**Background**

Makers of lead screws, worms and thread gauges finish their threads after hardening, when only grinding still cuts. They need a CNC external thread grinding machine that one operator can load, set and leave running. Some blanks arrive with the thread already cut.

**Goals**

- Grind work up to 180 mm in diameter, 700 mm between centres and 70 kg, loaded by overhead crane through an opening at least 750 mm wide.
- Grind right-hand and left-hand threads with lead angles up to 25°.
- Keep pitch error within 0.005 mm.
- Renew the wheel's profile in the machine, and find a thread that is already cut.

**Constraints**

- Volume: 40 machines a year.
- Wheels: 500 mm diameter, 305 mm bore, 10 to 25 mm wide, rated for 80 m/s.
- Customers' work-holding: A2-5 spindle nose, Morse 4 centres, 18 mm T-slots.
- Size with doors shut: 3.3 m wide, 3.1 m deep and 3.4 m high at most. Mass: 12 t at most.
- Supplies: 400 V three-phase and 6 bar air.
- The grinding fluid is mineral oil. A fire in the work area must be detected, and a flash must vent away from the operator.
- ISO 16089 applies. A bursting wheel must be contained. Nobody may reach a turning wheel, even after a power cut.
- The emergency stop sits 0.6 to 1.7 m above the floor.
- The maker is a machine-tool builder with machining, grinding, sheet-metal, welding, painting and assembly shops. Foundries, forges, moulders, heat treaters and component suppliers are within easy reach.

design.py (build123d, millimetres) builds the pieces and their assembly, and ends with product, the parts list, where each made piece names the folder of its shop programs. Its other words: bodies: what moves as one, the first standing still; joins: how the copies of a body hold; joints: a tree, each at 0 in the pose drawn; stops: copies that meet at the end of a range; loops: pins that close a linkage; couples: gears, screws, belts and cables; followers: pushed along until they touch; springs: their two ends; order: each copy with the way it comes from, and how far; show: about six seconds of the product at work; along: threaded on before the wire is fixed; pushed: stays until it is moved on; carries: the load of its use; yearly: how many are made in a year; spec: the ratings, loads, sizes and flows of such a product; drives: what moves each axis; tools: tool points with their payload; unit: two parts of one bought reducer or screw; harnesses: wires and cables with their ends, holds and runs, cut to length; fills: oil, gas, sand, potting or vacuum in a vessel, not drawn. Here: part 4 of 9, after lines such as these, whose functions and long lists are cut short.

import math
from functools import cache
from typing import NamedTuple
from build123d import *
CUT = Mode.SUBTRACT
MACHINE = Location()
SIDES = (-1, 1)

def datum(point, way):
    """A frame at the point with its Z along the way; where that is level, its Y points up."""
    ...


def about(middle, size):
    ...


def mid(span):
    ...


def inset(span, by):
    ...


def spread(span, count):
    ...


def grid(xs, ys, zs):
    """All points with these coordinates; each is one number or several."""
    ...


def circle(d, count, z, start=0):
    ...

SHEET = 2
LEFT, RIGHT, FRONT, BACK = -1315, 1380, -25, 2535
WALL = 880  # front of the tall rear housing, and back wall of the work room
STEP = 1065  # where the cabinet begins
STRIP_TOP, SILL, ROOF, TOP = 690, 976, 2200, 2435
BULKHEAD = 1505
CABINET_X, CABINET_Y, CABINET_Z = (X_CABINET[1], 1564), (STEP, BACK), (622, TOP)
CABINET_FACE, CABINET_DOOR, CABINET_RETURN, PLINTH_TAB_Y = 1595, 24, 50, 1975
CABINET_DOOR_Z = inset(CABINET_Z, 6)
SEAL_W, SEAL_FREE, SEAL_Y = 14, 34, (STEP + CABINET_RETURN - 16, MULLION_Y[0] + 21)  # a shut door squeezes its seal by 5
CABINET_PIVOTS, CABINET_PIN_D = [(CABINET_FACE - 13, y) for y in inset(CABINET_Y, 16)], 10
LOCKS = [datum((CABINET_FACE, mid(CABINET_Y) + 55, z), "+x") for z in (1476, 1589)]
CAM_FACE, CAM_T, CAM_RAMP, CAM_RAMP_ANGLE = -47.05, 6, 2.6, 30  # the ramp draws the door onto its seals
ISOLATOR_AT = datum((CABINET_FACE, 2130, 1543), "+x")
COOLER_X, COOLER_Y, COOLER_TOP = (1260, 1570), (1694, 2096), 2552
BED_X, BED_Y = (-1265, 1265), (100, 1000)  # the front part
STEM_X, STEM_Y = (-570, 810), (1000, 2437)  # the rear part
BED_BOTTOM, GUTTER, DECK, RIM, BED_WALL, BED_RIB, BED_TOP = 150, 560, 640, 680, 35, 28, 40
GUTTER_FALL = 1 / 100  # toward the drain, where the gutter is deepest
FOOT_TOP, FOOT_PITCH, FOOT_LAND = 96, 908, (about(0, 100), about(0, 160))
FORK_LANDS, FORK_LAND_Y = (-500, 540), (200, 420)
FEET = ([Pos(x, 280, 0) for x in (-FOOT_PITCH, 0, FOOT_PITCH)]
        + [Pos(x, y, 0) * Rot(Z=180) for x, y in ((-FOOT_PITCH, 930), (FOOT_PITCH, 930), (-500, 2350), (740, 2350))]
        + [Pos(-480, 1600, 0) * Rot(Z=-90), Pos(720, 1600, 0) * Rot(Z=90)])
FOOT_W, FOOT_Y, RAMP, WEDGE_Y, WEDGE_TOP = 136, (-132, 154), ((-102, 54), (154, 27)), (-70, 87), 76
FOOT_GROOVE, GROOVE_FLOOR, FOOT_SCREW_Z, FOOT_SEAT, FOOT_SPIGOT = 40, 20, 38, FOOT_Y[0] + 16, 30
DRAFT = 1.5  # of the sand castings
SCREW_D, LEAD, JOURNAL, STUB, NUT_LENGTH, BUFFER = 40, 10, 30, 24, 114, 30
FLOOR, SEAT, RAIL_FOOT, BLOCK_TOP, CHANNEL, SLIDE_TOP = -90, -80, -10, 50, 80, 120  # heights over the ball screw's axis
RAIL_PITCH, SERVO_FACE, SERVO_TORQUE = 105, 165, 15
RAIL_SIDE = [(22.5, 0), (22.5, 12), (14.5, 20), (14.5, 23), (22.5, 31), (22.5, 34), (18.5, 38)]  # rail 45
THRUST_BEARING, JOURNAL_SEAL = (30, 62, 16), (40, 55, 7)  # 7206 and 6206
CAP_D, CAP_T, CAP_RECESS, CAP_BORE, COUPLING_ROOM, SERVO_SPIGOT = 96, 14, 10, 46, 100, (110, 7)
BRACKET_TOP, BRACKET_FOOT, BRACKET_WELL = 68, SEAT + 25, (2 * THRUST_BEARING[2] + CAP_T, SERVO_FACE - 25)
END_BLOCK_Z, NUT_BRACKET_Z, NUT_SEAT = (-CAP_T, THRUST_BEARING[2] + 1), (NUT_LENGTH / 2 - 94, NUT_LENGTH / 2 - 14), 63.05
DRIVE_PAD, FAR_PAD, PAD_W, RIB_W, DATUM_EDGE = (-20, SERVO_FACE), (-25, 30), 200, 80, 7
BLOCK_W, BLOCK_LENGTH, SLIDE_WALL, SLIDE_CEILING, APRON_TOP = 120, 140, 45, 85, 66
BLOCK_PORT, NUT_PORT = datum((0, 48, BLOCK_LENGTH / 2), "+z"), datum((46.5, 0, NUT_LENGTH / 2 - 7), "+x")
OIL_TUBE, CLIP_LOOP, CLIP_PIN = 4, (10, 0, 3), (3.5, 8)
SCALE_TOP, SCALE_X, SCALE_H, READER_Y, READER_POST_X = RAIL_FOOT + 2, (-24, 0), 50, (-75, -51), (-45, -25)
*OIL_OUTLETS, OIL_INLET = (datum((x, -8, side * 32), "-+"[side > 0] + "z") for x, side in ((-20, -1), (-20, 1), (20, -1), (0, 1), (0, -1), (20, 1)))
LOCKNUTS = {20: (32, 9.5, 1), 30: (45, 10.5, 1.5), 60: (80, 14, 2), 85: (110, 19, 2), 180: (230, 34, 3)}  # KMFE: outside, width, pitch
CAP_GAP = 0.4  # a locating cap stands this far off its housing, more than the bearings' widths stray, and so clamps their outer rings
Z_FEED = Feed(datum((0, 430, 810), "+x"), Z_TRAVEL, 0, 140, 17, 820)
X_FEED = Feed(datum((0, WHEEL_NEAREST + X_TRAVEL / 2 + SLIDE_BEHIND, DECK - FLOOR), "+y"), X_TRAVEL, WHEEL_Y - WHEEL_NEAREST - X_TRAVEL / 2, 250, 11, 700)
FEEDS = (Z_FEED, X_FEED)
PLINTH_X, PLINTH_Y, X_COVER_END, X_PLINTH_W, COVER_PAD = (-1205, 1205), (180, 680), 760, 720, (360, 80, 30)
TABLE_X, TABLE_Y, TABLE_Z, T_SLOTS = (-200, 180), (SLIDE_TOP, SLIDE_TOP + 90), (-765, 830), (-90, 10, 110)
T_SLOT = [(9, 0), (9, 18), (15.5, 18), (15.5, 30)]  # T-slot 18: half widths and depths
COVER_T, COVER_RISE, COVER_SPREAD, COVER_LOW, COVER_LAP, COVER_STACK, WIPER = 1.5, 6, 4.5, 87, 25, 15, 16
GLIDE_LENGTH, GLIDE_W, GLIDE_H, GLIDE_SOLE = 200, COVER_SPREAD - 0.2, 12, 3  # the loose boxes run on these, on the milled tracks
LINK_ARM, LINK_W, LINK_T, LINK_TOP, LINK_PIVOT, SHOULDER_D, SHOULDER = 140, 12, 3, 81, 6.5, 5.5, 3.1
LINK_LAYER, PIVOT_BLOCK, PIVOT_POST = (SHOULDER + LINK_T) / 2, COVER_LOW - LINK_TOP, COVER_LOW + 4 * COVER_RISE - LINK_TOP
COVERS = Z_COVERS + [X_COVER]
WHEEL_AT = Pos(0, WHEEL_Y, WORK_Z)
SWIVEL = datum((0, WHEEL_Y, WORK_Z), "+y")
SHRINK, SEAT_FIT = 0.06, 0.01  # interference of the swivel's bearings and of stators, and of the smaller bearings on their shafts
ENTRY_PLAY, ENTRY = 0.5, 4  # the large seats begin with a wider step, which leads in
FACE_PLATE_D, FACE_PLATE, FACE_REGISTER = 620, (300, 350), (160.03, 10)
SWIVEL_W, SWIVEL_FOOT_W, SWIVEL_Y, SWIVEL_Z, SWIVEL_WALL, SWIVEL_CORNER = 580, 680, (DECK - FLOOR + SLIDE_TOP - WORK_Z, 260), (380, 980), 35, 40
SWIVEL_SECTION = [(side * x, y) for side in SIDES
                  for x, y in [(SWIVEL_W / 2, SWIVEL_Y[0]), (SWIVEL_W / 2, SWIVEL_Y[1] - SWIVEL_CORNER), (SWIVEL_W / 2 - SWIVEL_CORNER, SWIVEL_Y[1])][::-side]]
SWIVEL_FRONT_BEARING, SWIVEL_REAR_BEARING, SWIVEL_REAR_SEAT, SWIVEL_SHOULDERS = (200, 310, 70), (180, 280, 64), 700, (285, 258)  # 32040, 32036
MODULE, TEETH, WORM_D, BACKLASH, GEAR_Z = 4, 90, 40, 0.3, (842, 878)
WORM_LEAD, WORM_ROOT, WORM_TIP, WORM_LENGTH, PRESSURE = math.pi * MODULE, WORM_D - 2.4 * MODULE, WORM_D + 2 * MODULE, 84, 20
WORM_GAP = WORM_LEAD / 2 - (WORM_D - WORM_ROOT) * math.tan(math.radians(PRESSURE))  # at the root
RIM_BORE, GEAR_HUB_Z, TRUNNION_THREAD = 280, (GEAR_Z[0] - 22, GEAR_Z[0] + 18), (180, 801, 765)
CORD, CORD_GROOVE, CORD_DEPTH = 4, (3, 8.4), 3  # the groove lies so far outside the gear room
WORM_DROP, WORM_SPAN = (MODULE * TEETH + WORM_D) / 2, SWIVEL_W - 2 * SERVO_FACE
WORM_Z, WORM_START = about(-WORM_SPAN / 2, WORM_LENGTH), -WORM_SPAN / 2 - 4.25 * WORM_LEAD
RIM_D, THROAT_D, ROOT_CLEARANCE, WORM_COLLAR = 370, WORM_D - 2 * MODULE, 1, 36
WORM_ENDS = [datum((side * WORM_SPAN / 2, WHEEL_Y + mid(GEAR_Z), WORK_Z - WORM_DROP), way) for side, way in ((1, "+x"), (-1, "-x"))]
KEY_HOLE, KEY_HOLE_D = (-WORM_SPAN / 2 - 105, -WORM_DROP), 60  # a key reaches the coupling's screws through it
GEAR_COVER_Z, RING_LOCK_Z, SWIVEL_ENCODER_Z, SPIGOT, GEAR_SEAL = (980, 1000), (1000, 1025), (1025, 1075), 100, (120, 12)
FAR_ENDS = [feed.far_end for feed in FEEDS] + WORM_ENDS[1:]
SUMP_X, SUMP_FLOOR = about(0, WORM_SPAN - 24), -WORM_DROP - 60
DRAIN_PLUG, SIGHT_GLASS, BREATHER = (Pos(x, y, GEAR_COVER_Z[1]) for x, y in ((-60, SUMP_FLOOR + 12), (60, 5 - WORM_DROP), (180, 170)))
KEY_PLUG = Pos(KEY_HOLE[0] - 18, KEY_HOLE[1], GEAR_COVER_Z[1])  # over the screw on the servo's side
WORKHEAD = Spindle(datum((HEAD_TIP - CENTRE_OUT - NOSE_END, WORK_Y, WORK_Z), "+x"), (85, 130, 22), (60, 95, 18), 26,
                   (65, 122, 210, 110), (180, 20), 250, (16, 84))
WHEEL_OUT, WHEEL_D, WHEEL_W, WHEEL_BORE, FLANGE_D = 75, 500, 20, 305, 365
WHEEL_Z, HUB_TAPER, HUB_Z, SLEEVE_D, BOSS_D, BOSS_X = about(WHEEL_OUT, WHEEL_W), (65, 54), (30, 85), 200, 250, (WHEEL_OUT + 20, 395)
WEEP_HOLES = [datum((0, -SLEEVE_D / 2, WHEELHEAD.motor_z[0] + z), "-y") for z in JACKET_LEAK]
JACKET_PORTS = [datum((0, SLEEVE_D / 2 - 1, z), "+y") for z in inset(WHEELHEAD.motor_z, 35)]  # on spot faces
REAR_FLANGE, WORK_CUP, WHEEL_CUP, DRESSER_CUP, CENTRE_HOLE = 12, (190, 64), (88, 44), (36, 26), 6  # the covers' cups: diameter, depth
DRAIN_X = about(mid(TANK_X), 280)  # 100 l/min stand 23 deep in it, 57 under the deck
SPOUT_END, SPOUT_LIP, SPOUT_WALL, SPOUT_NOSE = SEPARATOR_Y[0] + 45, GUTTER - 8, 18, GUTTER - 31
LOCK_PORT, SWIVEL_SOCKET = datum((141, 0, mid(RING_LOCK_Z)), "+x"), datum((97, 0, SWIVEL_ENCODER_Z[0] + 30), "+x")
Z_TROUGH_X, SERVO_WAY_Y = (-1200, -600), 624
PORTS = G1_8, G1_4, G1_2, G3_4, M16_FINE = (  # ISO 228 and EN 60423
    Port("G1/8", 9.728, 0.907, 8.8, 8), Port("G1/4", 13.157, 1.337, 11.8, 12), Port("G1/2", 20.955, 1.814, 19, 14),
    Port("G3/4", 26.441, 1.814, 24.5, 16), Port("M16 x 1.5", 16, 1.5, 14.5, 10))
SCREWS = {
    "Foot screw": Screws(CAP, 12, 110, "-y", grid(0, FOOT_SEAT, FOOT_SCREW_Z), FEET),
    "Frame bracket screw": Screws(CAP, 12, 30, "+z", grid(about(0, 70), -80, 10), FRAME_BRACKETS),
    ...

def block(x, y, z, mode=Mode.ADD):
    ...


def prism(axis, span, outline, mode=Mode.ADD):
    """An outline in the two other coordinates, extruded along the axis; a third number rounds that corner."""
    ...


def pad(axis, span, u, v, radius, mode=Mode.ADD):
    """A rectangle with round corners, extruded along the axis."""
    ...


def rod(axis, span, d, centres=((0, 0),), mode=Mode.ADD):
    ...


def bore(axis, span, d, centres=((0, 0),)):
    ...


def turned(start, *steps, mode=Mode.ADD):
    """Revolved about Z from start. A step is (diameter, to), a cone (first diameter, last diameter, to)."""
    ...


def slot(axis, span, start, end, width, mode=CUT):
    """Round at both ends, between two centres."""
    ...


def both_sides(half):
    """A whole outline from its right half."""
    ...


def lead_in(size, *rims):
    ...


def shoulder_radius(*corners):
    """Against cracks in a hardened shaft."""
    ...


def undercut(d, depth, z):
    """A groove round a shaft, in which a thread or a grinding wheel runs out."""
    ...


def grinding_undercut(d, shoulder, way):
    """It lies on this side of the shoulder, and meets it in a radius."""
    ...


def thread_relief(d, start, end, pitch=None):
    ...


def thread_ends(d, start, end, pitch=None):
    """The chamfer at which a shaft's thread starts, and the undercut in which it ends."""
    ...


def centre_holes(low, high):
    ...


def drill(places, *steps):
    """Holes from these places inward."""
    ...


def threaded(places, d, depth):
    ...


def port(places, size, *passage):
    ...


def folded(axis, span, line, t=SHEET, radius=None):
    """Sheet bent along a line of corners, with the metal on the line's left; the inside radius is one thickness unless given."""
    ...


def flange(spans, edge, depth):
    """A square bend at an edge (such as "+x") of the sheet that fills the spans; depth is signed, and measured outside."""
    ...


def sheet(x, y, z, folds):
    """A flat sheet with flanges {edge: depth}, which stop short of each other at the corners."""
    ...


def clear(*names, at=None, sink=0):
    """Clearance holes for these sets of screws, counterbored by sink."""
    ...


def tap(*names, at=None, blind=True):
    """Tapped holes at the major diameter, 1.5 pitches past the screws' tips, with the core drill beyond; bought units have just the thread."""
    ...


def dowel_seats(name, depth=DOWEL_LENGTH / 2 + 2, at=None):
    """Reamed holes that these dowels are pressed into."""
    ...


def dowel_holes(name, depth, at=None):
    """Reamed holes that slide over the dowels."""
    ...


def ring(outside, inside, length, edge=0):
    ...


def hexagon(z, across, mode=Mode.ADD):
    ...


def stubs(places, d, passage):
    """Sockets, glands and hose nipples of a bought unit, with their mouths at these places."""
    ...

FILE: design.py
def make_cabinet_seal():
    with BuildPart() as part:  # an endless frame on each door, drawn nearly as squeezed
        x, z = (CABINET_X[1] - 1.5, CABINET_FACE - SHEET), inset(CABINET_DOOR_Z, 12)
        pad("x", x, SEAL_Y, z, SEAL_W + 4)
        pad("x", x, inset(SEAL_Y, SEAL_W), inset(z, SEAL_W), 4, CUT)
    return part.part


def cabinet_door(y, hinged):
    sheet((CABINET_FACE - SHEET, CABINET_FACE), y, CABINET_DOOR_Z, dict.fromkeys(("-y", "+y", "-z", "+z"), -CABINET_DOOR) | {hinged: 4 - CABINET_DOOR})
    bore("z", CABINET_Z, CABINET_PIN_D + 0.2, CABINET_PIVOTS)


def make_front_cabinet_door():
    with BuildPart() as part:
        cabinet_door((STEP, mid(CABINET_Y) - 3), "-y")
    return part.part


def make_rear_cabinet_door():
    with BuildPart() as part:
        cabinet_door((mid(CABINET_Y) + 3, BACK), "+y")
        with Locations(*LOCKS, ISOLATOR_AT):
            Cylinder(11, 10, mode=CUT)
        clear("Isolator screw", at=MACHINE)
    return part.part


def make_door_lap_strip():
    with BuildPart() as part:  # the rear door shuts on it, and so holds the front door
        x = CABINET_FACE - CABINET_DOOR
        block((x - 3, x), about(mid(CABINET_Y), 24), inset(CABINET_DOOR_Z, 10))
    return part.part


def make_cabinet_door_pin():
    with BuildPart() as part:
        turned(-2, (14, 0), (CABINET_PIN_D + 0.06, 3), (CABINET_PIN_D, 28), (CABINET_PIN_D, 8, 30))
    return part.part


def make_door_pin_washer():
    return ring(18, CABINET_PIN_D + 0.2, 3)


def make_cabinet_lock():
    with BuildPart() as part:
        pad("z", (0, 4), about(0, 30), about(0, 56), 6)
        rod("z", (-47, 0), 22)
        turned(-47, (12, 0), (18, 4), mode=CUT)
    return part.part


def make_lock_barrel():
    with BuildPart() as part:
        turned(CAM_FACE, (11.9, 0.05), (17.9, 4))
        block(about(0, 2), about(0, 12), (1, 4), CUT)
        tap("Lock cam screw", blind=False)
    return part.part


def make_panel_nut():
    with BuildPart() as part:
        with BuildSketch():
            RegularPolygon(27 / 2, 6, major_radius=False)
            Circle(11, mode=CUT)
        extrude(amount=5)
    return part.part


def make_lock_cam():
    with BuildPart() as part:
        pad("z", (CAM_FACE - CAM_T, CAM_FACE - CAM_RAMP), (-42, 11), about(0, 22), 8)
        extrude(part.faces().sort_by(Axis.Z)[-1], amount=CAM_RAMP, taper=90 - CAM_RAMP_ANGLE)
        clear("Lock cam screw")
    return part.part


def make_isolator_bezel():
    with BuildPart() as part:
        pad("z", (-14, -SHEET), about(0, 142), about(0, 204), 4)
        bore("z", (-14, 0), 20)
        tap("Isolator screw", blind=False)
    return part.part


def make_isolator_handle():
    with BuildPart() as part:
        rod("z", (-30, 0.5), 19.9)
        bore("z", (-30, -16), 12)  # takes the isolator's shaft and its cross pin as the door shuts
        block(about(0, 20), about(0, 3.1), (-30, -18), CUT)
        prism("x", about(0, 26), [(-48, 0.5), (48, 0.5), (44, 10, 6), (-44, 10, 6)])
    return part.part


def make_cabinet_cooler():
    with BuildPart() as part:
        x0, x1 = COOLER_X
        prism("y", COOLER_Y, [(x0, TOP), (x1, TOP), (x1, COOLER_TOP - 26), (x1 - 40, COOLER_TOP, 60), (x0 + 40, COOLER_TOP, 60), (x0, COOLER_TOP - 26)])
        bore("y", (COOLER_Y[0], COOLER_Y[0] + 30), 22, [(x1 - 60, COOLER_TOP - 17)])
        block((x1 - 50, x1 - 3), inset(COOLER_Y, 50), (TOP, TOP + 40), CUT)
        tap("Cooler screw", blind=False)
    return part.part


# ---------------------------------------------------------------- Levelling wedges
def foot_casting(stock=0):
    """With this much on the sole, the ramp, the gable's back and the rear end; the walls have draft."""
    half, front, ((gable, shoulder), (end, low)) = FOOT_W / 2, FOOT_Y[0], RAMP
    with BuildPart() as part:
        prism("y", inset(FOOT_Y, -10), [(-half - 0.8, -5), (half + 0.8, -5), (half - 0.8, shoulder), (0, 88, 40), (0.8 - half, shoulder)])
        prism("x", about(0, FOOT_W + 10),
              [(front - 1, -5), (end + 1.3 * stock, -5), (end + stock, low + stock), (gable + 1.3 * stock, shoulder + stock, *[4] * bool(stock)),
                                           (gable + stock, 90), (front + 1.5, 90)], Mode.INTERSECT)
        split(bisect_by=Plane.XY.offset(-stock))
    return part.part


def make_foot_base():
    with BuildPart() as part:
        gable = RAMP[0][0]
        add(foot_casting())
        pad("z", (GROOVE_FLOOR, 60), about(0, FOOT_GROOVE), (gable, FOOT_Y[1] + 20), 7.5, CUT)
        slot("y", (FOOT_Y[0] - 2, gable), (0, FOOT_SCREW_Z), (0, 100), 14)
        slot("y", (FOOT_Y[0] - 2, FOOT_SEAT), (0, FOOT_SCREW_Z), (0, 100), 20)
    return part.part


def make_foot_wedge():
    with BuildPart() as part:
        prism("x", about(0, FOOT_W), [*RAMP, (RAMP[1][0], WEDGE_TOP), (RAMP[0][0], WEDGE_TOP)])
        block(about(0, FOOT_W), WEDGE_Y, (0, WEDGE_TOP), Mode.INTERSECT)
        block(about(0, FOOT_GROOVE - 0.2), WEDGE_Y, (GROOVE_FLOOR + 4, WEDGE_TOP))
        bore("y", WEDGE_Y, 12, [(0, FOOT_SCREW_Z)])
        bore("y", (WEDGE_Y[0] + 36, WEDGE_Y[1]), 18, [(0, FOOT_SCREW_Z)])  # room for the screw's end
    return part.part


def make_foot_pad():
    with BuildPart() as part:
        pad("z", (WEDGE_TOP, FOOT_TOP), about(0, 110), about(0, 110), 8)
        rod("z", (FOOT_TOP, FOOT_TOP + 10), FOOT_SPIGOT - 0.2)  # locates in the bed
        lead_in(1, (FOOT_SPIGOT - 0.2, FOOT_TOP + 10))
    return part.part

# ---------------------------------------------------------------- Bed
def cells(x, y, across, along, *raised):
    """Cored rooms between ribs, each open to the floor; they rise into each raised plinth (x, y, top)."""
    x, y = (inset(s, BED_WALL - BED_RIB / 2) for s in (x, y))
    pitch_x, pitch_y = (x[1] - x[0]) / across, (y[1] - y[0]) / along
    with BuildSketch(Plane.XY.offset(BED_BOTTOM + BED_WALL)) as rooms:
        with Locations((mid(x), mid(y))), GridLocations(pitch_x, pitch_y, across, along):
            RectangleRounded(pitch_x - BED_RIB, pitch_y - BED_RIB, 30)
    extrude(rooms.sketch, amount=GUTTER - BED_TOP - BED_BOTTOM - BED_WALL, mode=CUT)
    bore("z", (BED_BOTTOM, BED_BOTTOM + BED_WALL), 130, [tuple(room.center()) for room in rooms.sketch.faces()])
    for (x0, x1), (y0, y1), top in raised:
        with BuildSketch(Plane.XY.offset(GUTTER - BED_TOP)) as lofts:
            add(rooms.sketch_local)
            with Locations(((x0 + x1) / 2, (y0 + y1) / 2)):
                RectangleRounded(x1 - x0 - 2 * BED_WALL, y1 - y0 - 2 * BED_WALL, 30, mode=Mode.INTERSECT)
        extrude(lofts.sketch, amount=top - GUTTER, mode=CUT)


def ways(feed):
    """Ribs for the rails, the first with a datum shoulder, and pads for the screw's bearings."""
    z = inset(feed.rail_z, -5)
    with Locations(*feed.rails):
        block(about(0, RIB_W), (FLOOR - RAIL_FOOT, 0), z)
    with Locations(feed.rails[0]):
        block((-RIB_W / 2, -RAIL_SIDE[0][0]), (0, DATUM_EDGE), z)
    for end, span in ((feed.drive_end, DRIVE_PAD), (feed.far_end, FAR_PAD)):
        with Locations(end):
            block(about(0, PAD_W), (FLOOR, SEAT), span)


def make_bed(drilled=True):
    with BuildPart() as part:
        right, left = ([(BED_X[k], BED_Y[0]), (BED_X[k], BED_Y[1]), (STEM_X[k], STEM_Y[0]), (STEM_X[k], STEM_Y[1])] for k in (1, 0))
        prism("z", (BED_BOTTOM, RIM), [(*corner, 20) for corner in right + left[::-1]])
        # The coolant runs in a gutter round the plinths of both axes; the deck behind the bulkhead stays dry
        with BuildPart(mode=CUT):
            pad("z", (GUTTER, RIM), inset(BED_X, 25), inset(BED_Y, 25), 20)
            pad("z", (GUTTER, RIM), inset(STEM_X, 25), (WALL, BULKHEAD + 20), 20)
            for low, high in zip(DRAIN_X, BED_X):
                prism("y", (BED_Y[0], STEM_Y[1]), [(low, GUTTER), (high, GUTTER), (high, GUTTER + GUTTER_FALL * abs(high - low))], CUT)
        pad("z", (DECK, RIM), inset(STEM_X, 25), (WALL, STEM_Y[1] - 25), 20, CUT)
        # The spout is cast on, falls toward the separator's inlet, and ends over it in a drip nose
        root, under = BED_Y[1], SPOUT_LIP - SPOUT_WALL
        prism("x", inset(DRAIN_X, -SPOUT_WALL), [(root, GUTTER - BED_TOP), (root + 30, GUTTER - SPOUT_WALL), (SPOUT_END - 15, under),
                                                 (SPOUT_END - 10, SPOUT_NOSE), (SPOUT_END, SPOUT_NOSE), (SPOUT_END, SPOUT_LIP + 60), (root, RIM)])
        prism("x", DRAIN_X, [(WALL, GUTTER), (root, GUTTER), (SPOUT_END, SPOUT_LIP), (SPOUT_END, RIM), (WALL, RIM)], CUT)
        plinth_top = Z_FEED.middle.position.Z + FLOOR
        block(PLINTH_X, PLINTH_Y, (GUTTER, plinth_top))
        block(about(0, X_PLINTH_W), (X_COVER_END, BULKHEAD + 20), (GUTTER, DECK))
        for feed in FEEDS:
            ways(feed)
        with Locations(*[cover.end for cover in COVERS]):
            block(about(0, COVER_PAD[0]), (FLOOR, FLOOR + COVER_PAD[1]), (-COVER_PAD[2], 0))
        for side, land in zip(SIDES, FORK_LANDS):  # lands that fork and jack bear on
            block(about(land, 330), FORK_LAND_Y, (FOOT_TOP, BED_BOTTOM))
            block((side * 105, side * 165), (280, 420), (FOOT_TOP - 14, BED_BOTTOM))
        if drilled:
            drill(SCREWS["Cover end screw"].placed(), (6, COVER_T + COVER_PAD[2]))
            tap("Motor bracket screw", "End block screw", "Z scale screw", "X scale screw", "Frame bracket screw", "Cabinet bracket screw",
                "X trough screw", "Bed mount screw", "X rail screw", "Z rail screw", at=MACHINE)
            threaded(SCREWS["Chain end screw"].placed()[4:6], 6, 26.5)
            dowel_seats("Motor bracket dowel", at=MACHINE)
        bore("y", BED_Y, 80, [(x, 400) for x in spread(about(0, 2240), 10)[1::7]])  # for lifting bars
        bore("x", STEM_X, 80, [(2059, 390)])
        bore("x", inset(BED_X, 60), 120, [(y, 390) for y in spread(about(mid(BED_Y), 644), 4)])  # core windows in the ribs
        bore("x", inset(STEM_X, 60), 120, [(y, 390) for y in spread((1105, 2297), 6)])
        cells(BED_X, BED_Y, 10, 4, (PLINTH_X, PLINTH_Y, plinth_top), (about(0, X_PLINTH_W), (X_COVER_END, BULKHEAD), DECK))
        stem_y = (STEM_Y[0] - BED_WALL, STEM_Y[1])
        cells(STEM_X, stem_y, 5, 6, (about(0, X_PLINTH_W), inset(stem_y, -BED_WALL), DECK), (STEM_X, (BULKHEAD + 20, STEM_Y[1]), DECK))
        with Locations(*FEET):
            block(*FOOT_LAND, (FOOT_TOP, BED_BOTTOM + BED_WALL))
        bore("z", (FOOT_TOP, FOOT_TOP + 12), FOOT_SPIGOT, [tuple(foot.position) for foot in FEET])
    return part.part


# ---------------------------------------------------------------- Guides and feed drives
def rail_section(play=0):
    return [(side * (x + play), y + play * (y > 32)) for side in SIDES for x, y in RAIL_SIDE[::side]]


def rail(feed, fixing):
    with BuildPart() as part:
        prism("z", feed.rail_z, rail_section())
        clear(fixing, sink=17)
    return part.part


def make_z_rail():
    return rail(Z_FEED, "Z rail screw")


def make_x_rail():
    return rail(X_FEED, "X rail screw")


def make_guide_block():
    with BuildPart() as part:  # flange block 45
        z = about(0, BLOCK_LENGTH)
        block(about(0, 86), (9.5, 56), z)
        block(about(0, BLOCK_W), (38, BLOCK_TOP - RAIL_FOOT), about(0, 104))
        prism("z", z, rail_section(0.05), CUT)
        drill([BLOCK_PORT], (6, 7))
        tap("Guide block screw", blind=False)
    return part.part


def journal_ends(span):
    """The two locknut threads: diameter, from the free end, to the undercut."""
    return [(JOURNAL, 60, 47), (JOURNAL, -span - 44, -span - 31)]


def journals(span, *middle):
    """A shaft with bearing seats and locknut threads at both ends, and a stub for the coupling."""
    (_, *drive), (_, *far) = ends = journal_ends(span)
    turned(far[0], (JOURNAL, far[1]), (JOURNAL + SEAT_FIT, -span), *middle, (JOURNAL + SEAT_FIT, drive[1]), (JOURNAL, drive[0]), (STUB, 100))
    lead_in(1, (STUB, 100))
    for end in ends:
        thread_ends(*end)
    for d, shoulder, way in ((JOURNAL, -span, -1), (JOURNAL, 0, 1), (STUB, drive[0], 1)):
        grinding_undercut(d, shoulder, way)
    centre_holes(far[0], 100)


def ball_screw(feed):
    with BuildPart() as part:
        journals(feed.thread, (SCREW_D, 0))
    return part.part


def make_z_ball_screw():
    return ball_screw(Z_FEED)


def make_x_ball_screw():
    return ball_screw(X_FEED)


def make_ball_nut():
    with BuildPart() as part:  # ball nut 40
        z = about(0, NUT_LENGTH)
        turned(z[0], (63, z[1] - 14), (93, z[1]))
        block(about(0, 93), about(0, 70), z, Mode.INTERSECT)
        bore("z", z, SCREW_D + 0.1)
        drill([NUT_PORT], (6, 7))
        clear("Ball nut screw")
    return part.part


def make_nut_bracket():
    with BuildPart() as part:  # nut housing 40
        prism("z", NUT_BRACKET_Z, both_sides([(55, -45, 15), (55, CHANNEL)]))
        bore("z", NUT_BRACKET_Z, NUT_SEAT)
        lead_in(1, (NUT_SEAT, NUT_BRACKET_Z[1]))
        tap("Ball nut screw", "Nut bracket screw")
    return part.part


def make_axis_buffer():
    with BuildPart() as part:
        turned(0, (62, BUFFER - CAP_T), (JOURNAL_SEAL[1], BUFFER - CAP_T + CAP_RECESS))
        bore("z", (0, BUFFER), 44)
    return part.part


def worm_bores(end):
    """Shoulder, bearing seat, and room for cap and coupling, as (diameter, from); the servo 130 input lies behind the pair."""
    rooms = [(JOURNAL_SEAL[1], -CAP_T), (THRUST_BEARING[1], 0)]
    if end == WORM_ENDS[0]:
        return rooms + [(COUPLING_ROOM, 2 * THRUST_BEARING[2] - CAP_GAP), (SERVO_SPIGOT[0], SERVO_FACE - SERVO_SPIGOT[1])]
    return rooms + [(COUPLING_ROOM, END_BLOCK_Z[1])]


def bracket_casting(stock=0):
    """With this much on the sole and both ends. The coupling and the locknut are reached through the open well."""
    with BuildPart() as part:
        shoulder = BRACKET_FOOT + 2
        prism("z", (-2 * stock, SERVO_FACE + 2 * stock), both_sides([(99, SEAT - stock), (98, shoulder, 3), (71, shoulder, 4), (68, BRACKET_TOP, 4)]))
        prism("x", about(0, PAD_W),
              [(SEAT - stock, -2 * stock), (BRACKET_TOP, -stock), (BRACKET_TOP, SERVO_FACE + stock), (SEAT - stock, SERVO_FACE + 2 * stock)], Mode.INTERSECT)
        with BuildSketch(Plane.ZX.offset(BRACKET_TOP)) as well:
            with Locations((mid(BRACKET_WELL) + 0.5, 0)):
                RectangleRounded(BRACKET_WELL[1] - BRACKET_WELL[0] - 1, COUPLING_ROOM + 8, 8)
        extrude(well.sketch, amount=-BRACKET_TOP - 55, taper=DRAFT, mode=CUT)
        fillet(part.faces(Select.LAST).sort_by(Axis.Y)[0].edges(), 3)
    return part.part


def make_motor_bracket():
    with BuildPart() as part:  # servo 130 input
        (_, seat, width), (spigot, deep) = THRUST_BEARING, SERVO_SPIGOT
        add(bracket_casting())
        turned(0, (seat, 2 * width), (JOURNAL_SEAL[1], 2 * width + CAP_RECESS), (CAP_BORE, BRACKET_WELL[0]),
               (COUPLING_ROOM, SERVO_FACE - deep), (spigot, SERVO_FACE), mode=CUT)
        lead_in(1, (seat, 0), (spigot, SERVO_FACE))
        clear("Motor bracket screw", sink=3)
        clear("Thrust cap screw")
        tap("Servo screw")
        dowel_holes("Motor bracket dowel", 30)
    return part.part


def make_end_block():
    with BuildPart() as part:
        prism("z", END_BLOCK_Z, both_sides([(90, SEAT), (90, BRACKET_FOOT), (55, BRACKET_FOOT, 10.5), (55, 55, 15)]))
        turned(END_BLOCK_Z[0], (JOURNAL_SEAL[1], 0), (THRUST_BEARING[1], END_BLOCK_Z[1]), mode=CUT)
        lead_in(1, (JOURNAL_SEAL[1], END_BLOCK_Z[0]), (THRUST_BEARING[1], END_BLOCK_Z[1]))
        clear("End block screw")
        tap("Bearing cap screw", at=FAR_ENDS[0])
    return part.part


def make_inner_ring(size):
    d, outside, width = size
    land, race = d + 0.3 * (outside - d), d + 0.2 * (outside - d)
    with BuildPart() as part:
        turned(0, (land, 0.25 * width), (race, 0.75 * width), (land, width))
        bore("z", (0, width), d)
    return part.part


def make_outer_ring(size):
    """With the balls or rollers as a band that runs in the inner ring's race."""
    d, outside, width = size
    land, race = d + 0.7 * (outside - d), d + 0.2 * (outside - d) + 0.06
    with BuildPart() as part:
        rod("z", (0, width), outside)
        turned(0, (land, 0.25 * width + 0.03), (race, 0.75 * width - 0.03), (land, width), mode=CUT)
    return part.part


def make_locknut(d):
    outside, width, _ = LOCKNUTS[d]
    with BuildPart() as part:
        rod("z", (0, width), outside)
        bore("z", (0, width), d)
        with PolarLocations(outside / 2, 4):
            block(about(0, (outside - d) / 3), about(0, 0.55 * width), (0, width), CUT)
        bore("z", (width - 2, width), (outside - d) / 5, circle(mid((d, outside)), 1, 0, 45))  # the locking screw, which pinches the thread
    return part.part


def make_journal_spacer():
    return ring(JOURNAL_SEAL[0], JOURNAL + 0.05, 16, 1)


def cap_disc(spigot=0):
    """Its recess takes a seal or a buffer."""
    turned(0, (CAP_D, CAP_T - spigot), *[(THRUST_BEARING[1] - 0.5, CAP_T)] * bool(spigot))
    turned(0, (JOURNAL_SEAL[1], CAP_RECESS), (CAP_BORE, CAP_T), mode=CUT)
    lead_in(0.5, (CAP_D, 0), (CAP_D, CAP_T - spigot), (JOURNAL_SEAL[1], 0), (CAP_BORE, CAP_T))


def make_cap_gasket():
    with BuildPart() as part:  # it keeps the oil behind the worm's locating cap, which squeezes it by a fifth
        add(ring(CAP_D, THRUST_BEARING[1] + 1, 0.5))
        clear("Bearing cap screw")
    return part.part


def make_bearing_cap():
    with BuildPart() as part:
        cap_disc()
        clear("Bearing cap screw")
    return part.part


def make_thrust_cap():
    with BuildPart() as part:
        cap_disc(CAP_GAP)
        tap("Thrust cap screw")
    return part.part


def make_journal_seal():
    shaft, outside, width = JOURNAL_SEAL
    return ring(outside, shaft, width)


def make_coupling():
    with BuildPart() as part:
        turned(0, (56, 27), (48, 43), (56, 70))
        bore("z", (0, 70), STUB)
        for z in ((0, 27), (43, 70)):
            block((0, 28), about(0, 2), z, CUT)
    return part.part


def make_servo_case(length):
    with BuildPart() as part:  # servo 130
        z = SERVO_FACE
        pad("z", (z, z + 12), about(0, 130), about(0, 130), 8)
        with BuildSketch(Plane.XY.offset(z + 12)):
            RegularPolygon(63, 8, major_radius=False, rotation=22.5)
        extrude(amount=length - 52)
        turned(z - 6, (110, z + length))
        rod("x", (0, 90), 26, [(0, z + length - 65), (0, z + length - 20)])  # M23 sockets for power and encoder
        turned(z - 6, (STUB + 0.1, z + 20), (70.1, z + 140), mode=CUT)
        clear("Servo screw")
    return part.part


def make_servo_shaft():
    with BuildPart() as part:
        turned(SERVO_FACE - 58, (STUB, SERVO_FACE + 20.05), (70, SERVO_FACE + 139.95))
    return part.part


def scale_bar(feed, fixing):
    with BuildPart() as part:
        block((-14, 0), (-24, 0), about(0, feed.travel + 190))
        block(SCALE_X, (-SCALE_H, 0), about(0, feed.travel + 140))
        block(about(mid(SCALE_X), 6), (-SCALE_H, 20 - SCALE_H), about(0, feed.travel + 100), CUT)
        clear(fixing)
    return part.part


def make_z_scale():
    return scale_bar(Z_FEED, "Z scale screw")


def make_x_scale():
    return scale_bar(X_FEED, "X scale screw")


def make_reading_head():
    with BuildPart() as part:
        block((READER_POST_X[1], -2), READER_Y, about(0, 76))
        block(about(mid(SCALE_X), 4), (READER_Y[1], 16 - SCALE_H), about(0, 50))
        tap("Reader screw", blind=False)
    return part.part


def make_reader_post():
    with BuildPart() as part:
        pad("x", READER_POST_X, (READER_Y[0], BLOCK_TOP - SCALE_TOP), about(0, 70), 3)
        clear("Reader screw", sink=7)
        tap("Reader post screw")
    return part.part


def slide_plate(feed):
    """It lies on four blocks, two of them against datum edges, bridges the screw's brackets, and has a rebate for each cover."""
    x, z = about(0, feed.width), about(0, feed.slide_length)
    block(x, (BLOCK_TOP, SLIDE_TOP), z)
    prism("z", z, both_sides([(77, BLOCK_TOP), (77, CHANNEL + 2, 8)]), CUT)
    pad("y", (BLOCK_TOP, SLIDE_CEILING), inset(x, SLIDE_WALL), inset(z, 165), 25, CUT)
    pad("y", (CHANNEL, SLIDE_CEILING), about(0, 130), inset(NUT_BRACKET_Z, -10), 15)
    for middle in inset(z, 100):
        block((x[0], -feed.gauge - BLOCK_W / 2), (BLOCK_TOP - DATUM_EDGE, BLOCK_TOP), about(middle, BLOCK_W))
    with Locations(*[feed.slide.inverse() * cover.mouth for cover in COVERS if cover.feed is feed]):
        block(x, (COVER_LOW + 4 * COVER_RISE, SLIDE_TOP), (-COVER_LAP - 1, 0), CUT)
    for place, size in zip(feed.wall_ports, (G1_8, M16_FINE)):
        drill([feed.slide.inverse() * place], (size.d, size.depth), (size.core, SLIDE_WALL + 1))
    threaded([datum(p, "+y") for p in grid(inset(x, SLIDE_WALL / 2), SLIDE_TOP, about(0, 80))[::3]], 16, 28)  # for eye bolts
    clear("Guide block screw", "Nut bracket screw", "Reader post screw", at=feed.slide, sink=60)
    drill([feed.slide.inverse() * clip for clip in feed.clips], (CLIP_PIN[0], CLIP_PIN[1] + 2))
    tap("Cover lap screw", "Distributor screw", "Z apron screw", "X apron screw", at=feed.slide)


def make_saddle():
    with BuildPart() as part:
        slide_plate(Z_FEED)
        tap("Table screw", "Saddle mount screw", at=Z_FEED.slide)
        dowel_seats("Table dowel")
    return part.part


def make_wheel_slide():
    with BuildPart() as part:
        slide_plate(X_FEED)
        tap("Swivel housing screw", at=X_FEED.slide)
        dowel_seats("Swivel housing dowel", at=X_FEED.slide)
    return part.part


def make_slide_apron(feed, fixing):
    """It keeps the coolant from the rails and the scale."""
    with BuildPart() as part:
        pad("z", (0, COVER_T), about(0, feed.slide_length), (FLOOR + 1, APRON_TOP), 3)
        clear(fixing)
    return part.part


def make_oil_distributor():
    with BuildPart() as part:
        block(about(0, 92), (-16, 0), about(0, 20))
        with Locations(*OIL_OUTLETS, OIL_INLET):  # metering units
            Cylinder(5.5, 22, align=(Align.CENTER, Align.CENTER, Align.MAX))
        drill([*OIL_OUTLETS, OIL_INLET], (2.5, 8))
        clear("Distributor screw")
    return part.part


def make_tube_clip():
    with BuildPart() as part:
        x, _, z = CLIP_LOOP
        block((-6, x), about(0, 10), (0, 1))
        rod("y", about(0, 10), 2 * z, [(x, z)])
        bore("y", about(0, 10), OIL_TUBE, [(x, z)])
        rod("z", (-CLIP_PIN[1], 0), CLIP_PIN[0] + 0.06)
        rod("z", (1, 2.5), 7)
    return part.part


def make_table():
    with BuildPart() as part:
        top = TABLE_Y[1]
        front, rear = TABLE_X
        prism("z", TABLE_Z, [(front, SLIDE_TOP), (rear, SLIDE_TOP), (rear, top - 30), (rear - 30, top), (front, top)])  # the chamfer clears the wheel
        for x in T_SLOTS:
            prism("z", TABLE_Z, [(x + u, top - depth) for u, depth in both_sides(T_SLOT)], CUT)
        for z in spread(inset(TABLE_Z, 190), 5):
            pad("y", (SLIDE_TOP, SLIDE_TOP + 30), inset(TABLE_X, 70), about(z, 275), 25, CUT)
        threaded([datum((x, SLIDE_TOP + 32, z), way) for z, way in zip(TABLE_Z, ("-z", "+z")) for x in inset(TABLE_X, 40)], 16, 28)  # for eye bolts
        clear("Table screw", sink=50)
        tap("Tailstock stop screw")
        tap("Workhead screw", "Chain arm screw", at=Z_FEED.slide)
        dowel_holes("Table dowel", 17)
    return part.part


def make_cover_box(cover, k):
    """Boxes 1 to 3 have a tongue folded down for the pivot block."""
    t, (half, top) = COVER_T, (size + COVER_T for size in cover.inside(k))
    z, edge = (-COVER_LAP if k == 4 else 0, cover.length(k)), FLOOR + {cover.first: 0.05, 4: 1}.get(k, GLIDE_SOLE)
    roof = {"x": about(0, 2 * half - 8 * t), "y": (top - t, top), "z": z}
    with BuildPart() as part:
        folded("z", (z[0] + 2 * t * (0 < k < 4), z[1] - 2 * t * (k == cover.first)), [(half, edge), (half, top), (-half, top), (-half, edge)], t)
        if k == cover.first:
            flange(roof, "+z", FLOOR + 2 - top)
            clear("Cover end screw", at=cover.box(k))
            if cover.feed is Z_FEED:  # the servo's cables leave through it
                slot("z", (z[1] - t, z[1]), *[(SERVO_WAY_Y - Z_FEED.middle.position.Y, y) for y in (FLOOR, FLOOR + 16)], 22)
        if k == 4:
            clear("Cover lap screw", at=cover.box(4))
        elif k:
            flange(roof | {"x": about(0, 20)}, "-z", LINK_TOP - top)
    return part.part


def make_wiper(cover, k):
    """It wipes the roof and both sides of the box within."""
    with BuildPart() as part:
        (half, top), (inner, roof), foot = cover.inside(k), (size + COVER_T + 0.05 for size in cover.inside(k - 1)), FLOOR + GLIDE_H + 0.2
        prism("z", (0, WIPER), both_sides([(half, foot), (half, top, COVER_T)]))
        prism("z", (0, WIPER), both_sides([(inner, foot), (inner, roof, 2 * COVER_T)]), CUT)
    return part.part


def make_cover_glide():
    with BuildPart() as part:
        z = (2 * COVER_T, 2 * COVER_T + GLIDE_LENGTH)
        block(about(0, GLIDE_W), (0.05, GLIDE_H), z)
        block(about(0, COVER_T), (GLIDE_SOLE, GLIDE_H), z, CUT)
    return part.part


def make_pivot_block(height):
    with BuildPart() as part:
        block(about(0, 16), about(0, 2 * (LINK_PIVOT - COVER_T)), (0, height))
        threaded([Rot(X=180)], 4, 8)
    return part.part


def make_link(arms):
    with BuildPart() as part:
        with BuildSketch():
            with Locations((sum(arms) * LINK_ARM / 2, 0)):
                SlotCenterToCenter(len(arms) * LINK_ARM, LINK_W)
        extrude(amount=LINK_T)
        bore("z", (0, LINK_T), SHOULDER_D, [(arm * LINK_ARM, 0) for arm in (0, *arms)])
    return part.part


def make_link_screw():
    with BuildPart() as part:
        shoulder = SHOULDER + LINK_LAYER
        turned(-shoulder - 2.4, (8.5, -shoulder), (SHOULDER_D - 0.05, 0), (4, 5.5))
        block(about(0, 9), about(0, 1.2), (-shoulder - 2.4, -shoulder - 1.2), CUT)
    return part.part


def make_link_rivet():
    with BuildPart() as part:  # set in the upper link; the lower one turns on its shoulder
        turned(-SHOULDER - 2, (10, -SHOULDER), (SHOULDER_D - 0.05, 0), (SHOULDER_D, LINK_T), (8.5, LINK_T + 1.2))
    return part.part


# ---------------------------------------------------------------- Swivel (A)
def gear_room(grow=0):
    """Its outline, with the worm's oil sump below."""
    wide, narrow, shelf, slope = SWIVEL_W / 2 - SWIVEL_WALL + grow, SUMP_X[1] + grow, -115 - grow, 48 - grow * (2 - math.sqrt(2))
    return both_sides([(narrow, SUMP_FLOOR - grow, 25 + grow), (narrow, shelf - slope, 30 - grow), (narrow + slope, shelf, 30 - grow),
                       (wide, shelf, 30 + grow), (wide, SWIVEL_Y[1] - SWIVEL_WALL + grow, 50 + grow)])


def make_swivel_housing():
    with BuildPart() as part:
        (z0, z1), (low, top), wall = SWIVEL_Z, SWIVEL_Y, SWIVEL_WALL
        front, rear, gear_wall = SWIVEL_FRONT_BEARING[1] - SHRINK, SWIVEL_REAR_BEARING[1] - SHRINK, SWIVEL_REAR_SEAT + SWIVEL_REAR_BEARING[2]
        prism("z", SWIVEL_Z, SWIVEL_SECTION)
        block(about(0, SWIVEL_FOOT_W), (low, low + wall), SWIVEL_Z)
        pad("z", (z0 + 45, gear_wall - 45), about(0, SWIVEL_W - 2 * wall), inset(SWIVEL_Y, wall), 50, CUT)
        pad("y", (low, low + wall), about(0, 360), (z0 + 90, gear_wall - 90), 40, CUT)
        pad("y", (low, SUMP_FLOOR - wall), about(0, SWIVEL_W - 2 * wall), (gear_wall, z1 - 45), 30, CUT)
        rod("z", (z0, z0 + 90), 390)
        rod("z", (SWIVEL_REAR_SEAT - 20, gear_wall), 360)
        turned(z0, (front, z0 + SWIVEL_FRONT_BEARING[2]), *zip(SWIVEL_SHOULDERS, (600, SWIVEL_REAR_SEAT)), (rear, gear_wall), mode=CUT)
        prism("z", (gear_wall, z1), gear_room(), CUT)
        bore("z", (z0, z0 + ENTRY), SWIVEL_FRONT_BEARING[1] + ENTRY_PLAY)
        bore("z", (gear_wall - ENTRY, gear_wall), SWIVEL_REAR_BEARING[1] + ENTRY_PLAY)
        for end in WORM_ENDS:
            with Locations(SWIVEL.inverse() * end):
                for d, z in worm_bores(end):
                    add(Solid.make_cylinder(d / 2, SERVO_FACE - z, Plane.XY.offset(z)), mode=CUT)
        bore("z", (mid(GEAR_Z), z1), KEY_HOLE_D, [KEY_HOLE])
        threaded([datum((0, top, z), "+y") for z in (z0 + 25, gear_wall - 22)], 16, 28)  # for eye bolts
        clear("Swivel housing screw")
        tap("Gear cover screw", "Servo screw", "Bearing cap screw", "Worm cover screw", "Chain arm screw", at=SWIVEL)
        dowel_seats("Gear cover dowel")
        dowel_holes("Swivel housing dowel", wall)
    return part.part


def make_trunnion():
    with BuildPart() as part:
        z, end, (d, *thread) = FACE_PLATE[1], SWIVEL_ENCODER_Z[1] + 5, TRUNNION_THREAD
        front, rear = SWIVEL_FRONT_BEARING[0] + SHRINK, SWIVEL_REAR_BEARING[0] + SHRINK
        turned(z - 8, (160, z), (340, z + 25), (230, SWIVEL_Z[0]), (front, 455), (190, SWIVEL_REAR_SEAT - 10), (rear, thread[1]),
               (d, thread[0]), (170, GEAR_Z[0]), (SPIGOT, end))
        bore("z", (z - 8, end), 70)
        lead_in(2, (160, z - 8), (340, z + 25), (front, 455), (190, SWIVEL_REAR_SEAT - 10), (170, GEAR_Z[0]), (SPIGOT, end), (70, z - 8), (70, end))
        thread_ends(*TRUNNION_THREAD)
        for seat, shoulder in ((front, SWIVEL_Z[0]), (rear, SWIVEL_REAR_SEAT - 10), (SPIGOT, GEAR_Z[0])):
            undercut(round(seat), 0.4, (shoulder, shoulder + 4))
        clear("Trunnion screw", sink=13)
        tap("Gear hub screw")
        dowel_holes("Trunnion dowel", 25)
        dowel_seats("Gear hub dowel")
    return part.part


def make_swivel_face_seal():
    with BuildPart() as part:
        turned(0, (370, 16), (350, 372, 33))  # drawn free: stretched on the trunnion, its lip pressed back by the housing
        turned(0, (333, 18), (340, 366, 33), mode=CUT)
    return part.part


def make_swivel_frame():
    with BuildPart() as part:
        (register, deep), back = FACE_REGISTER, FACE_PLATE[1]
        rod("y", FACE_PLATE, FACE_PLATE_D)
        prism("z", about(0, 220), [(BOSS_X[0] + 5, 0), (BOSS_X[1], 0), (BOSS_X[1], 110, 60), (285, FACE_PLATE[0]), (BOSS_X[0] + 5, FACE_PLATE[0])])
        rod("x", BOSS_X, BOSS_D)
        pad("x", (BOSS_X[0] + 35, BOSS_X[1]), (130, FACE_PLATE[0] - 5), about(0, 160), 25, CUT)
        bore("x", BOSS_X, SLEEVE_D)
        bore("y", (back - deep, back), register)
        bore("x", (BOSS_X[0], BOSS_X[0] + ENTRY), SLEEVE_D + ENTRY_PLAY)
        bore("z", (0, BOSS_D), 25, [(WHEEL_OUT - place.position.Z, 0) for place in JACKET_PORTS])  # for the water fittings
        threaded([Pos(0, mid(FACE_PLATE), FACE_PLATE_D / 2)], 16, 28)  # for an eye bolt
        bore("z", (-BOSS_D, 0), 9, [(WHEEL_OUT - WEEP_HOLES[1].position.Z, 0)])  # under the jacket's leak hole
        tap("Trunnion screw", "Sleeve screw", "Mast screw", "Guard foot screw", at=WHEEL_AT)
        dowel_seats("Trunnion dowel", at=WHEEL_AT)
    return part.part


def helical_groove(root_d, tip_d, root_width, flank, lead, start, turns):
    """A right-hand groove about Z that begins on the X side at start."""
    depth = (tip_d - root_d) / 2 + 0.5
    mouth = root_width + 2 * depth * math.tan(math.radians(flank))
    with BuildPart(mode=Mode.PRIVATE) as one_turn:
        with BuildLine() as path:
            Helix(lead, lead, root_d / 2)
        with BuildSketch(Plane.XZ):
            Polygon((root_d / 2, -root_width / 2), (root_d / 2 + depth, -mouth / 2), (root_d / 2 + depth, mouth / 2), (root_d / 2, root_width / 2), align=None)
        sweep(path=path.wire(), is_frenet=True)
    for k in range(turns):
        add(Pos(0, 0, start + k * lead) * one_turn.part, mode=CUT, clean=False)


def make_worm():
    with BuildPart() as part:
        necks = inset(WORM_Z, -28)
        journals(WORM_SPAN, (WORM_COLLAR, necks[0]), (29, WORM_Z[0]), (WORM_TIP, WORM_Z[1]), (29, necks[1]), (WORM_COLLAR, 0))
        shoulder_radius(*[(29, z) for z in (*necks, *WORM_Z)])
        helical_groove(WORM_ROOT, WORM_TIP, WORM_GAP, PRESSURE, WORM_LEAD, WORM_START, 9)
    return part.part


def worm_flank(side, reach, offset):
    """Where the worm's flank meets the wheel's, so far from the worm's axis toward the wheel, and so far off the wheel's middle.

    In each plane of the wheel the worm's section is a rack, which rolls on the pitch circle.
    """
    r, slope = math.hypot(reach, offset), math.tan(math.radians(PRESSURE))
    half = WORM_LEAD / 4 + BACKLASH / 2 - (r - WORM_D / 2) * slope
    along = side * half + MODULE / 2 * math.atan2(offset, reach)
    contact = (reach - WORM_D / 2) / (side * slope * reach / r + MODULE / 2 * offset / r ** 2)
    return Vector(contact, reach - WORM_DROP).rotate(Axis.Z, math.degrees((along - contact) / (MODULE * TEETH / 2)))


def make_worm_wheel():
    """Its throat wraps the worm, so that each tooth bears along a line."""
    with BuildPart() as gap:
        for z in spread(inset(GEAR_Z, -0.5), 7):
            offset = z - mid(GEAR_Z)
            deepest = math.sqrt((WORM_TIP / 2 + ROOT_CLEARANCE) ** 2 - offset ** 2)
            left, right = ([worm_flank(side, reach, offset) for reach in spread((deepest, WORM_DROP - RIM_D / 2), 3)] for side in SIDES)
            with BuildSketch(Plane.XY.offset(z)):
                with BuildLine():
                    ThreePointArc(*left[::-1])
                    ThreePointArc(left[0], (left[0] + right[0]).normalized() * (WORM_DROP - deepest), right[0])
                    ThreePointArc(*right)
                    Line(right[2], left[2])
                make_face()
        loft()
    with BuildPart() as part:
        rod("z", GEAR_Z, RIM_D)
        bore("z", GEAR_Z, RIM_BORE)
        lead_in(1, (RIM_BORE, GEAR_Z[0]))
        tap("Worm wheel screw")
        dowel_holes("Worm wheel dowel", GEAR_Z[1] - GEAR_Z[0])
        with Locations((0, 0, mid(GEAR_Z))):
            Torus(WORM_DROP, THROAT_D / 2, mode=CUT)
        with PolarLocations(0, TEETH, 180 / TEETH):
            add(gap.part, mode=CUT, clean=False)
    return part.part


def make_gear_hub():
    with BuildPart() as part:
        (z0, z1), seat = GEAR_HUB_Z, RIM_BORE - 0.2  # the rim is clocked true on its seat, then dowelled
        turned(z0, (328, GEAR_Z[0]), (seat, z1))
        turned(z0, (250, GEAR_Z[0]), (SPIGOT + 0.03, z1), mode=CUT)
        lead_in(1, (328, z0), (250, z0), (seat, z1), (SPIGOT + 0.03, GEAR_Z[0]))
        clear("Gear hub screw")
        clear("Worm wheel screw")
        dowel_holes("Gear hub dowel", z1 - GEAR_Z[0])
        dowel_seats("Worm wheel dowel", GEAR_Z[0] - z0)
    return part.part


def make_worm_cover():
    with BuildPart() as part:
        turned(SERVO_FACE - 6, (COUPLING_ROOM - 0.1, SERVO_FACE), (140, SERVO_FACE + 6))
        lead_in(1, (COUPLING_ROOM - 0.1, SERVO_FACE - 6), (140, SERVO_FACE + 6))
        clear("Worm cover screw")
    return part.part


def make_gear_cover():
    with BuildPart() as part:
        z0, z1 = GEAR_COVER_Z
        prism("z", GEAR_COVER_Z, [(x, max(y, -310)) for x, y in SWIVEL_SECTION])
        prism("z", (z0, z0 + CORD_DEPTH), gear_room(CORD_GROOVE[1]), CUT)
        prism("z", (z0, z0 + CORD_DEPTH), gear_room(CORD_GROOVE[0]))
        turned(z0, (SPIGOT + 4, z1 - GEAR_SEAL[1]), (GEAR_SEAL[0], z1), mode=CUT)
        lead_in(1, (GEAR_SEAL[0], z1))
        bore("z", GEAR_COVER_Z, G1_2.d, [tuple(place.position) for place in (DRAIN_PLUG, SIGHT_GLASS, BREATHER, KEY_PLUG)])
        threaded([datum((0, SWIVEL_Y[1], mid(GEAR_COVER_Z)), "+y")], 10, 17)  # for an eye bolt
        clear("Gear cover screw")
        tap("Ring lock screw", "Gear cover mount screw", at=SWIVEL)
        dowel_holes("Gear cover dowel", z1 - z0)
    return part.part


def make_cover_cord():
    with BuildPart() as part:  # drawn free: the cover squeezes it by a quarter
        z = (GEAR_COVER_Z[0] + CORD_DEPTH - CORD, GEAR_COVER_Z[0] + CORD_DEPTH)
        inner, outer = about(mid(CORD_GROOVE), CORD)
        prism("z", z, gear_room(outer))
        prism("z", z, gear_room(inner), CUT)
        fillet(part.faces().filter_by(Plane.XY).edges(), 0.45 * CORD)
    return part.part

def make_sump_plug(dome=0, window=0):
    with BuildPart() as part:  # G1/2, on a bonded seal
        turned(-12, (G1_2.d, 0), (28, 3), (20, 10 + dome / 3), *[(30, 10 + dome)] * bool(dome))
        hexagon((3, 10), 24)
        if window:
            bore("z", (8, 10), window)
    return part.part


def make_gear_seal():
    return ring(GEAR_SEAL[0], SPIGOT, GEAR_SEAL[1])


def make_ring_lock():
    with BuildPart() as part:
        rod("z", RING_LOCK_Z, 260)
        bore("z", RING_LOCK_Z, SPIGOT + 0.08)
        stubs([LOCK_PORT], 12, 6)
        clear("Ring lock screw")
        tap("Swivel encoder screw", blind=False)
    return part.part


def encoder_case(z, d, shaft):
    rod("z", z, d)
    turned(z[0], (shaft + 12.1, mid(z) - 3.05), (shaft + 40.1, mid(z) + 3.05), (shaft + 12.1, z[1]), mode=CUT)


def make_encoder_hub(z, shaft):
    with BuildPart() as part:
        turned(z[0] + 1, (shaft + 12, mid(z) - 3), (shaft + 40, mid(z) + 3), (shaft + 12, z[1] - 1))
        bore("z", z, shaft)
    return part.part


def make_swivel_encoder():
    with BuildPart() as part:
        rod("z", (SWIVEL_ENCODER_Z[0], SWIVEL_ENCODER_Z[0] + 10), 200)
        encoder_case(SWIVEL_ENCODER_Z, 172, SPIGOT)
        stubs([SWIVEL_SOCKET], 12, 7)
        clear("Swivel encoder screw")
    return part.part


# ---------------------------------------------------------------- What the three motor spindles share
def spindle_bore(s):
    register, deep = s.register
    turned(s.end, (s.motor[2], s.motor_z[0]), (s.motor[2] - SHRINK, s.motor_z[1]), (s.front[1] - 7, s.seat), (s.front[1], -deep), (register, 0), mode=CUT)
    if s is not WORKHEAD:
        lead_in(1, (s.motor[2], s.end), (s.front[1], -deep))


def spindle_shaft(s, *nose):
    ((front, *front_thread), (rear, *rear_thread)), (rear_seat, rotor_seat, front_seat) = s.threads, s.seats
    turned(rear_thread[0], (rear, rear_thread[1]), (rear_seat, s.end), (rotor_seat, s.motor_z[1]), (front - 3, front_thread[0]),
           (front - 3, front, front_thread[0] + 1.5), (front, front_thread[1]), (front_seat, 0), *nose)
    lead_in(0.5, (rotor_seat, s.end))
    thread_relief(*s.threads[0])
    thread_ends(*s.threads[1])
    for d, shoulder in ((rear, s.end), (s.motor[0], s.motor_z[1]), (front, 0)):
        grinding_undercut(d, shoulder, -1)


def front_cap(s, fixing):
    """It clamps the outer rings. Air blows out from the first groove of its labyrinth; the second catches what creeps in."""
    (d, thick), (register, deep), z = s.cap, s.register, s.purge.position.Z
    turned(0.5 - deep, (register - 0.03, CAP_GAP), (d, thick))
    turned(0.5 - deep, (s.front[1] + 0.5, 0), (s.front[1] - 7, 1), (s.collar + 0.6, thick), mode=CUT)
    lead_in(0.5, (register - 0.03, 0.5 - deep), (d, CAP_GAP), (d, thick))
    bore("z", about(z, 7), s.collar + 8)
    bore("z", about(z + 8, 3), s.collar + 6)
    port([s.purge], G1_8, (6, (d - s.collar) / 2 - 2))
    clear(fixing, sink=thick)


def bearing_carrier(s, fixing):
    turned(s.back, (s.rear_d, s.end), (s.motor[2] - 0.03, s.end + 10))
    turned(s.back, (s.rear[1], s.end), (s.rear[1] - 6, s.end + 10), mode=CUT)
    lead_in(1, (s.rear[1], s.back), (s.motor[2] - 0.03, s.end + 10))
    undercut(s.motor[2], 0.4, (s.end, s.end + 2))
    bore("z", (s.back, s.end + 10), s.leads[0], [(0, s.leads[1])])
    clear(fixing)


def rear_cap(s, fixing, outside, end, room, depth):
    """A cup over the locknut; where it is too narrow for the motor's leads, a notch takes them."""
    turned(end, (outside, s.back - REAR_FLANGE), (s.rear_d, s.back))
    lead_in(1, (outside, end))
    bore("z", (s.back - depth, s.back), room)
    if room < 2 * s.leads[1]:
        slot("z", (s.back - depth, s.back), (0, 0), (0, s.leads[1]), s.leads[0] + 6)
    clear(fixing, sink=s.back - end)


def make_inner_spacer(s):
    return ring(s.collar - 1, s.front[0] + 0.05, s.spacer, 0.5)


def make_outer_spacer(s):
    return ring(s.front[1] - 0.05, s.front[1] - 8, s.spacer, 0.5)
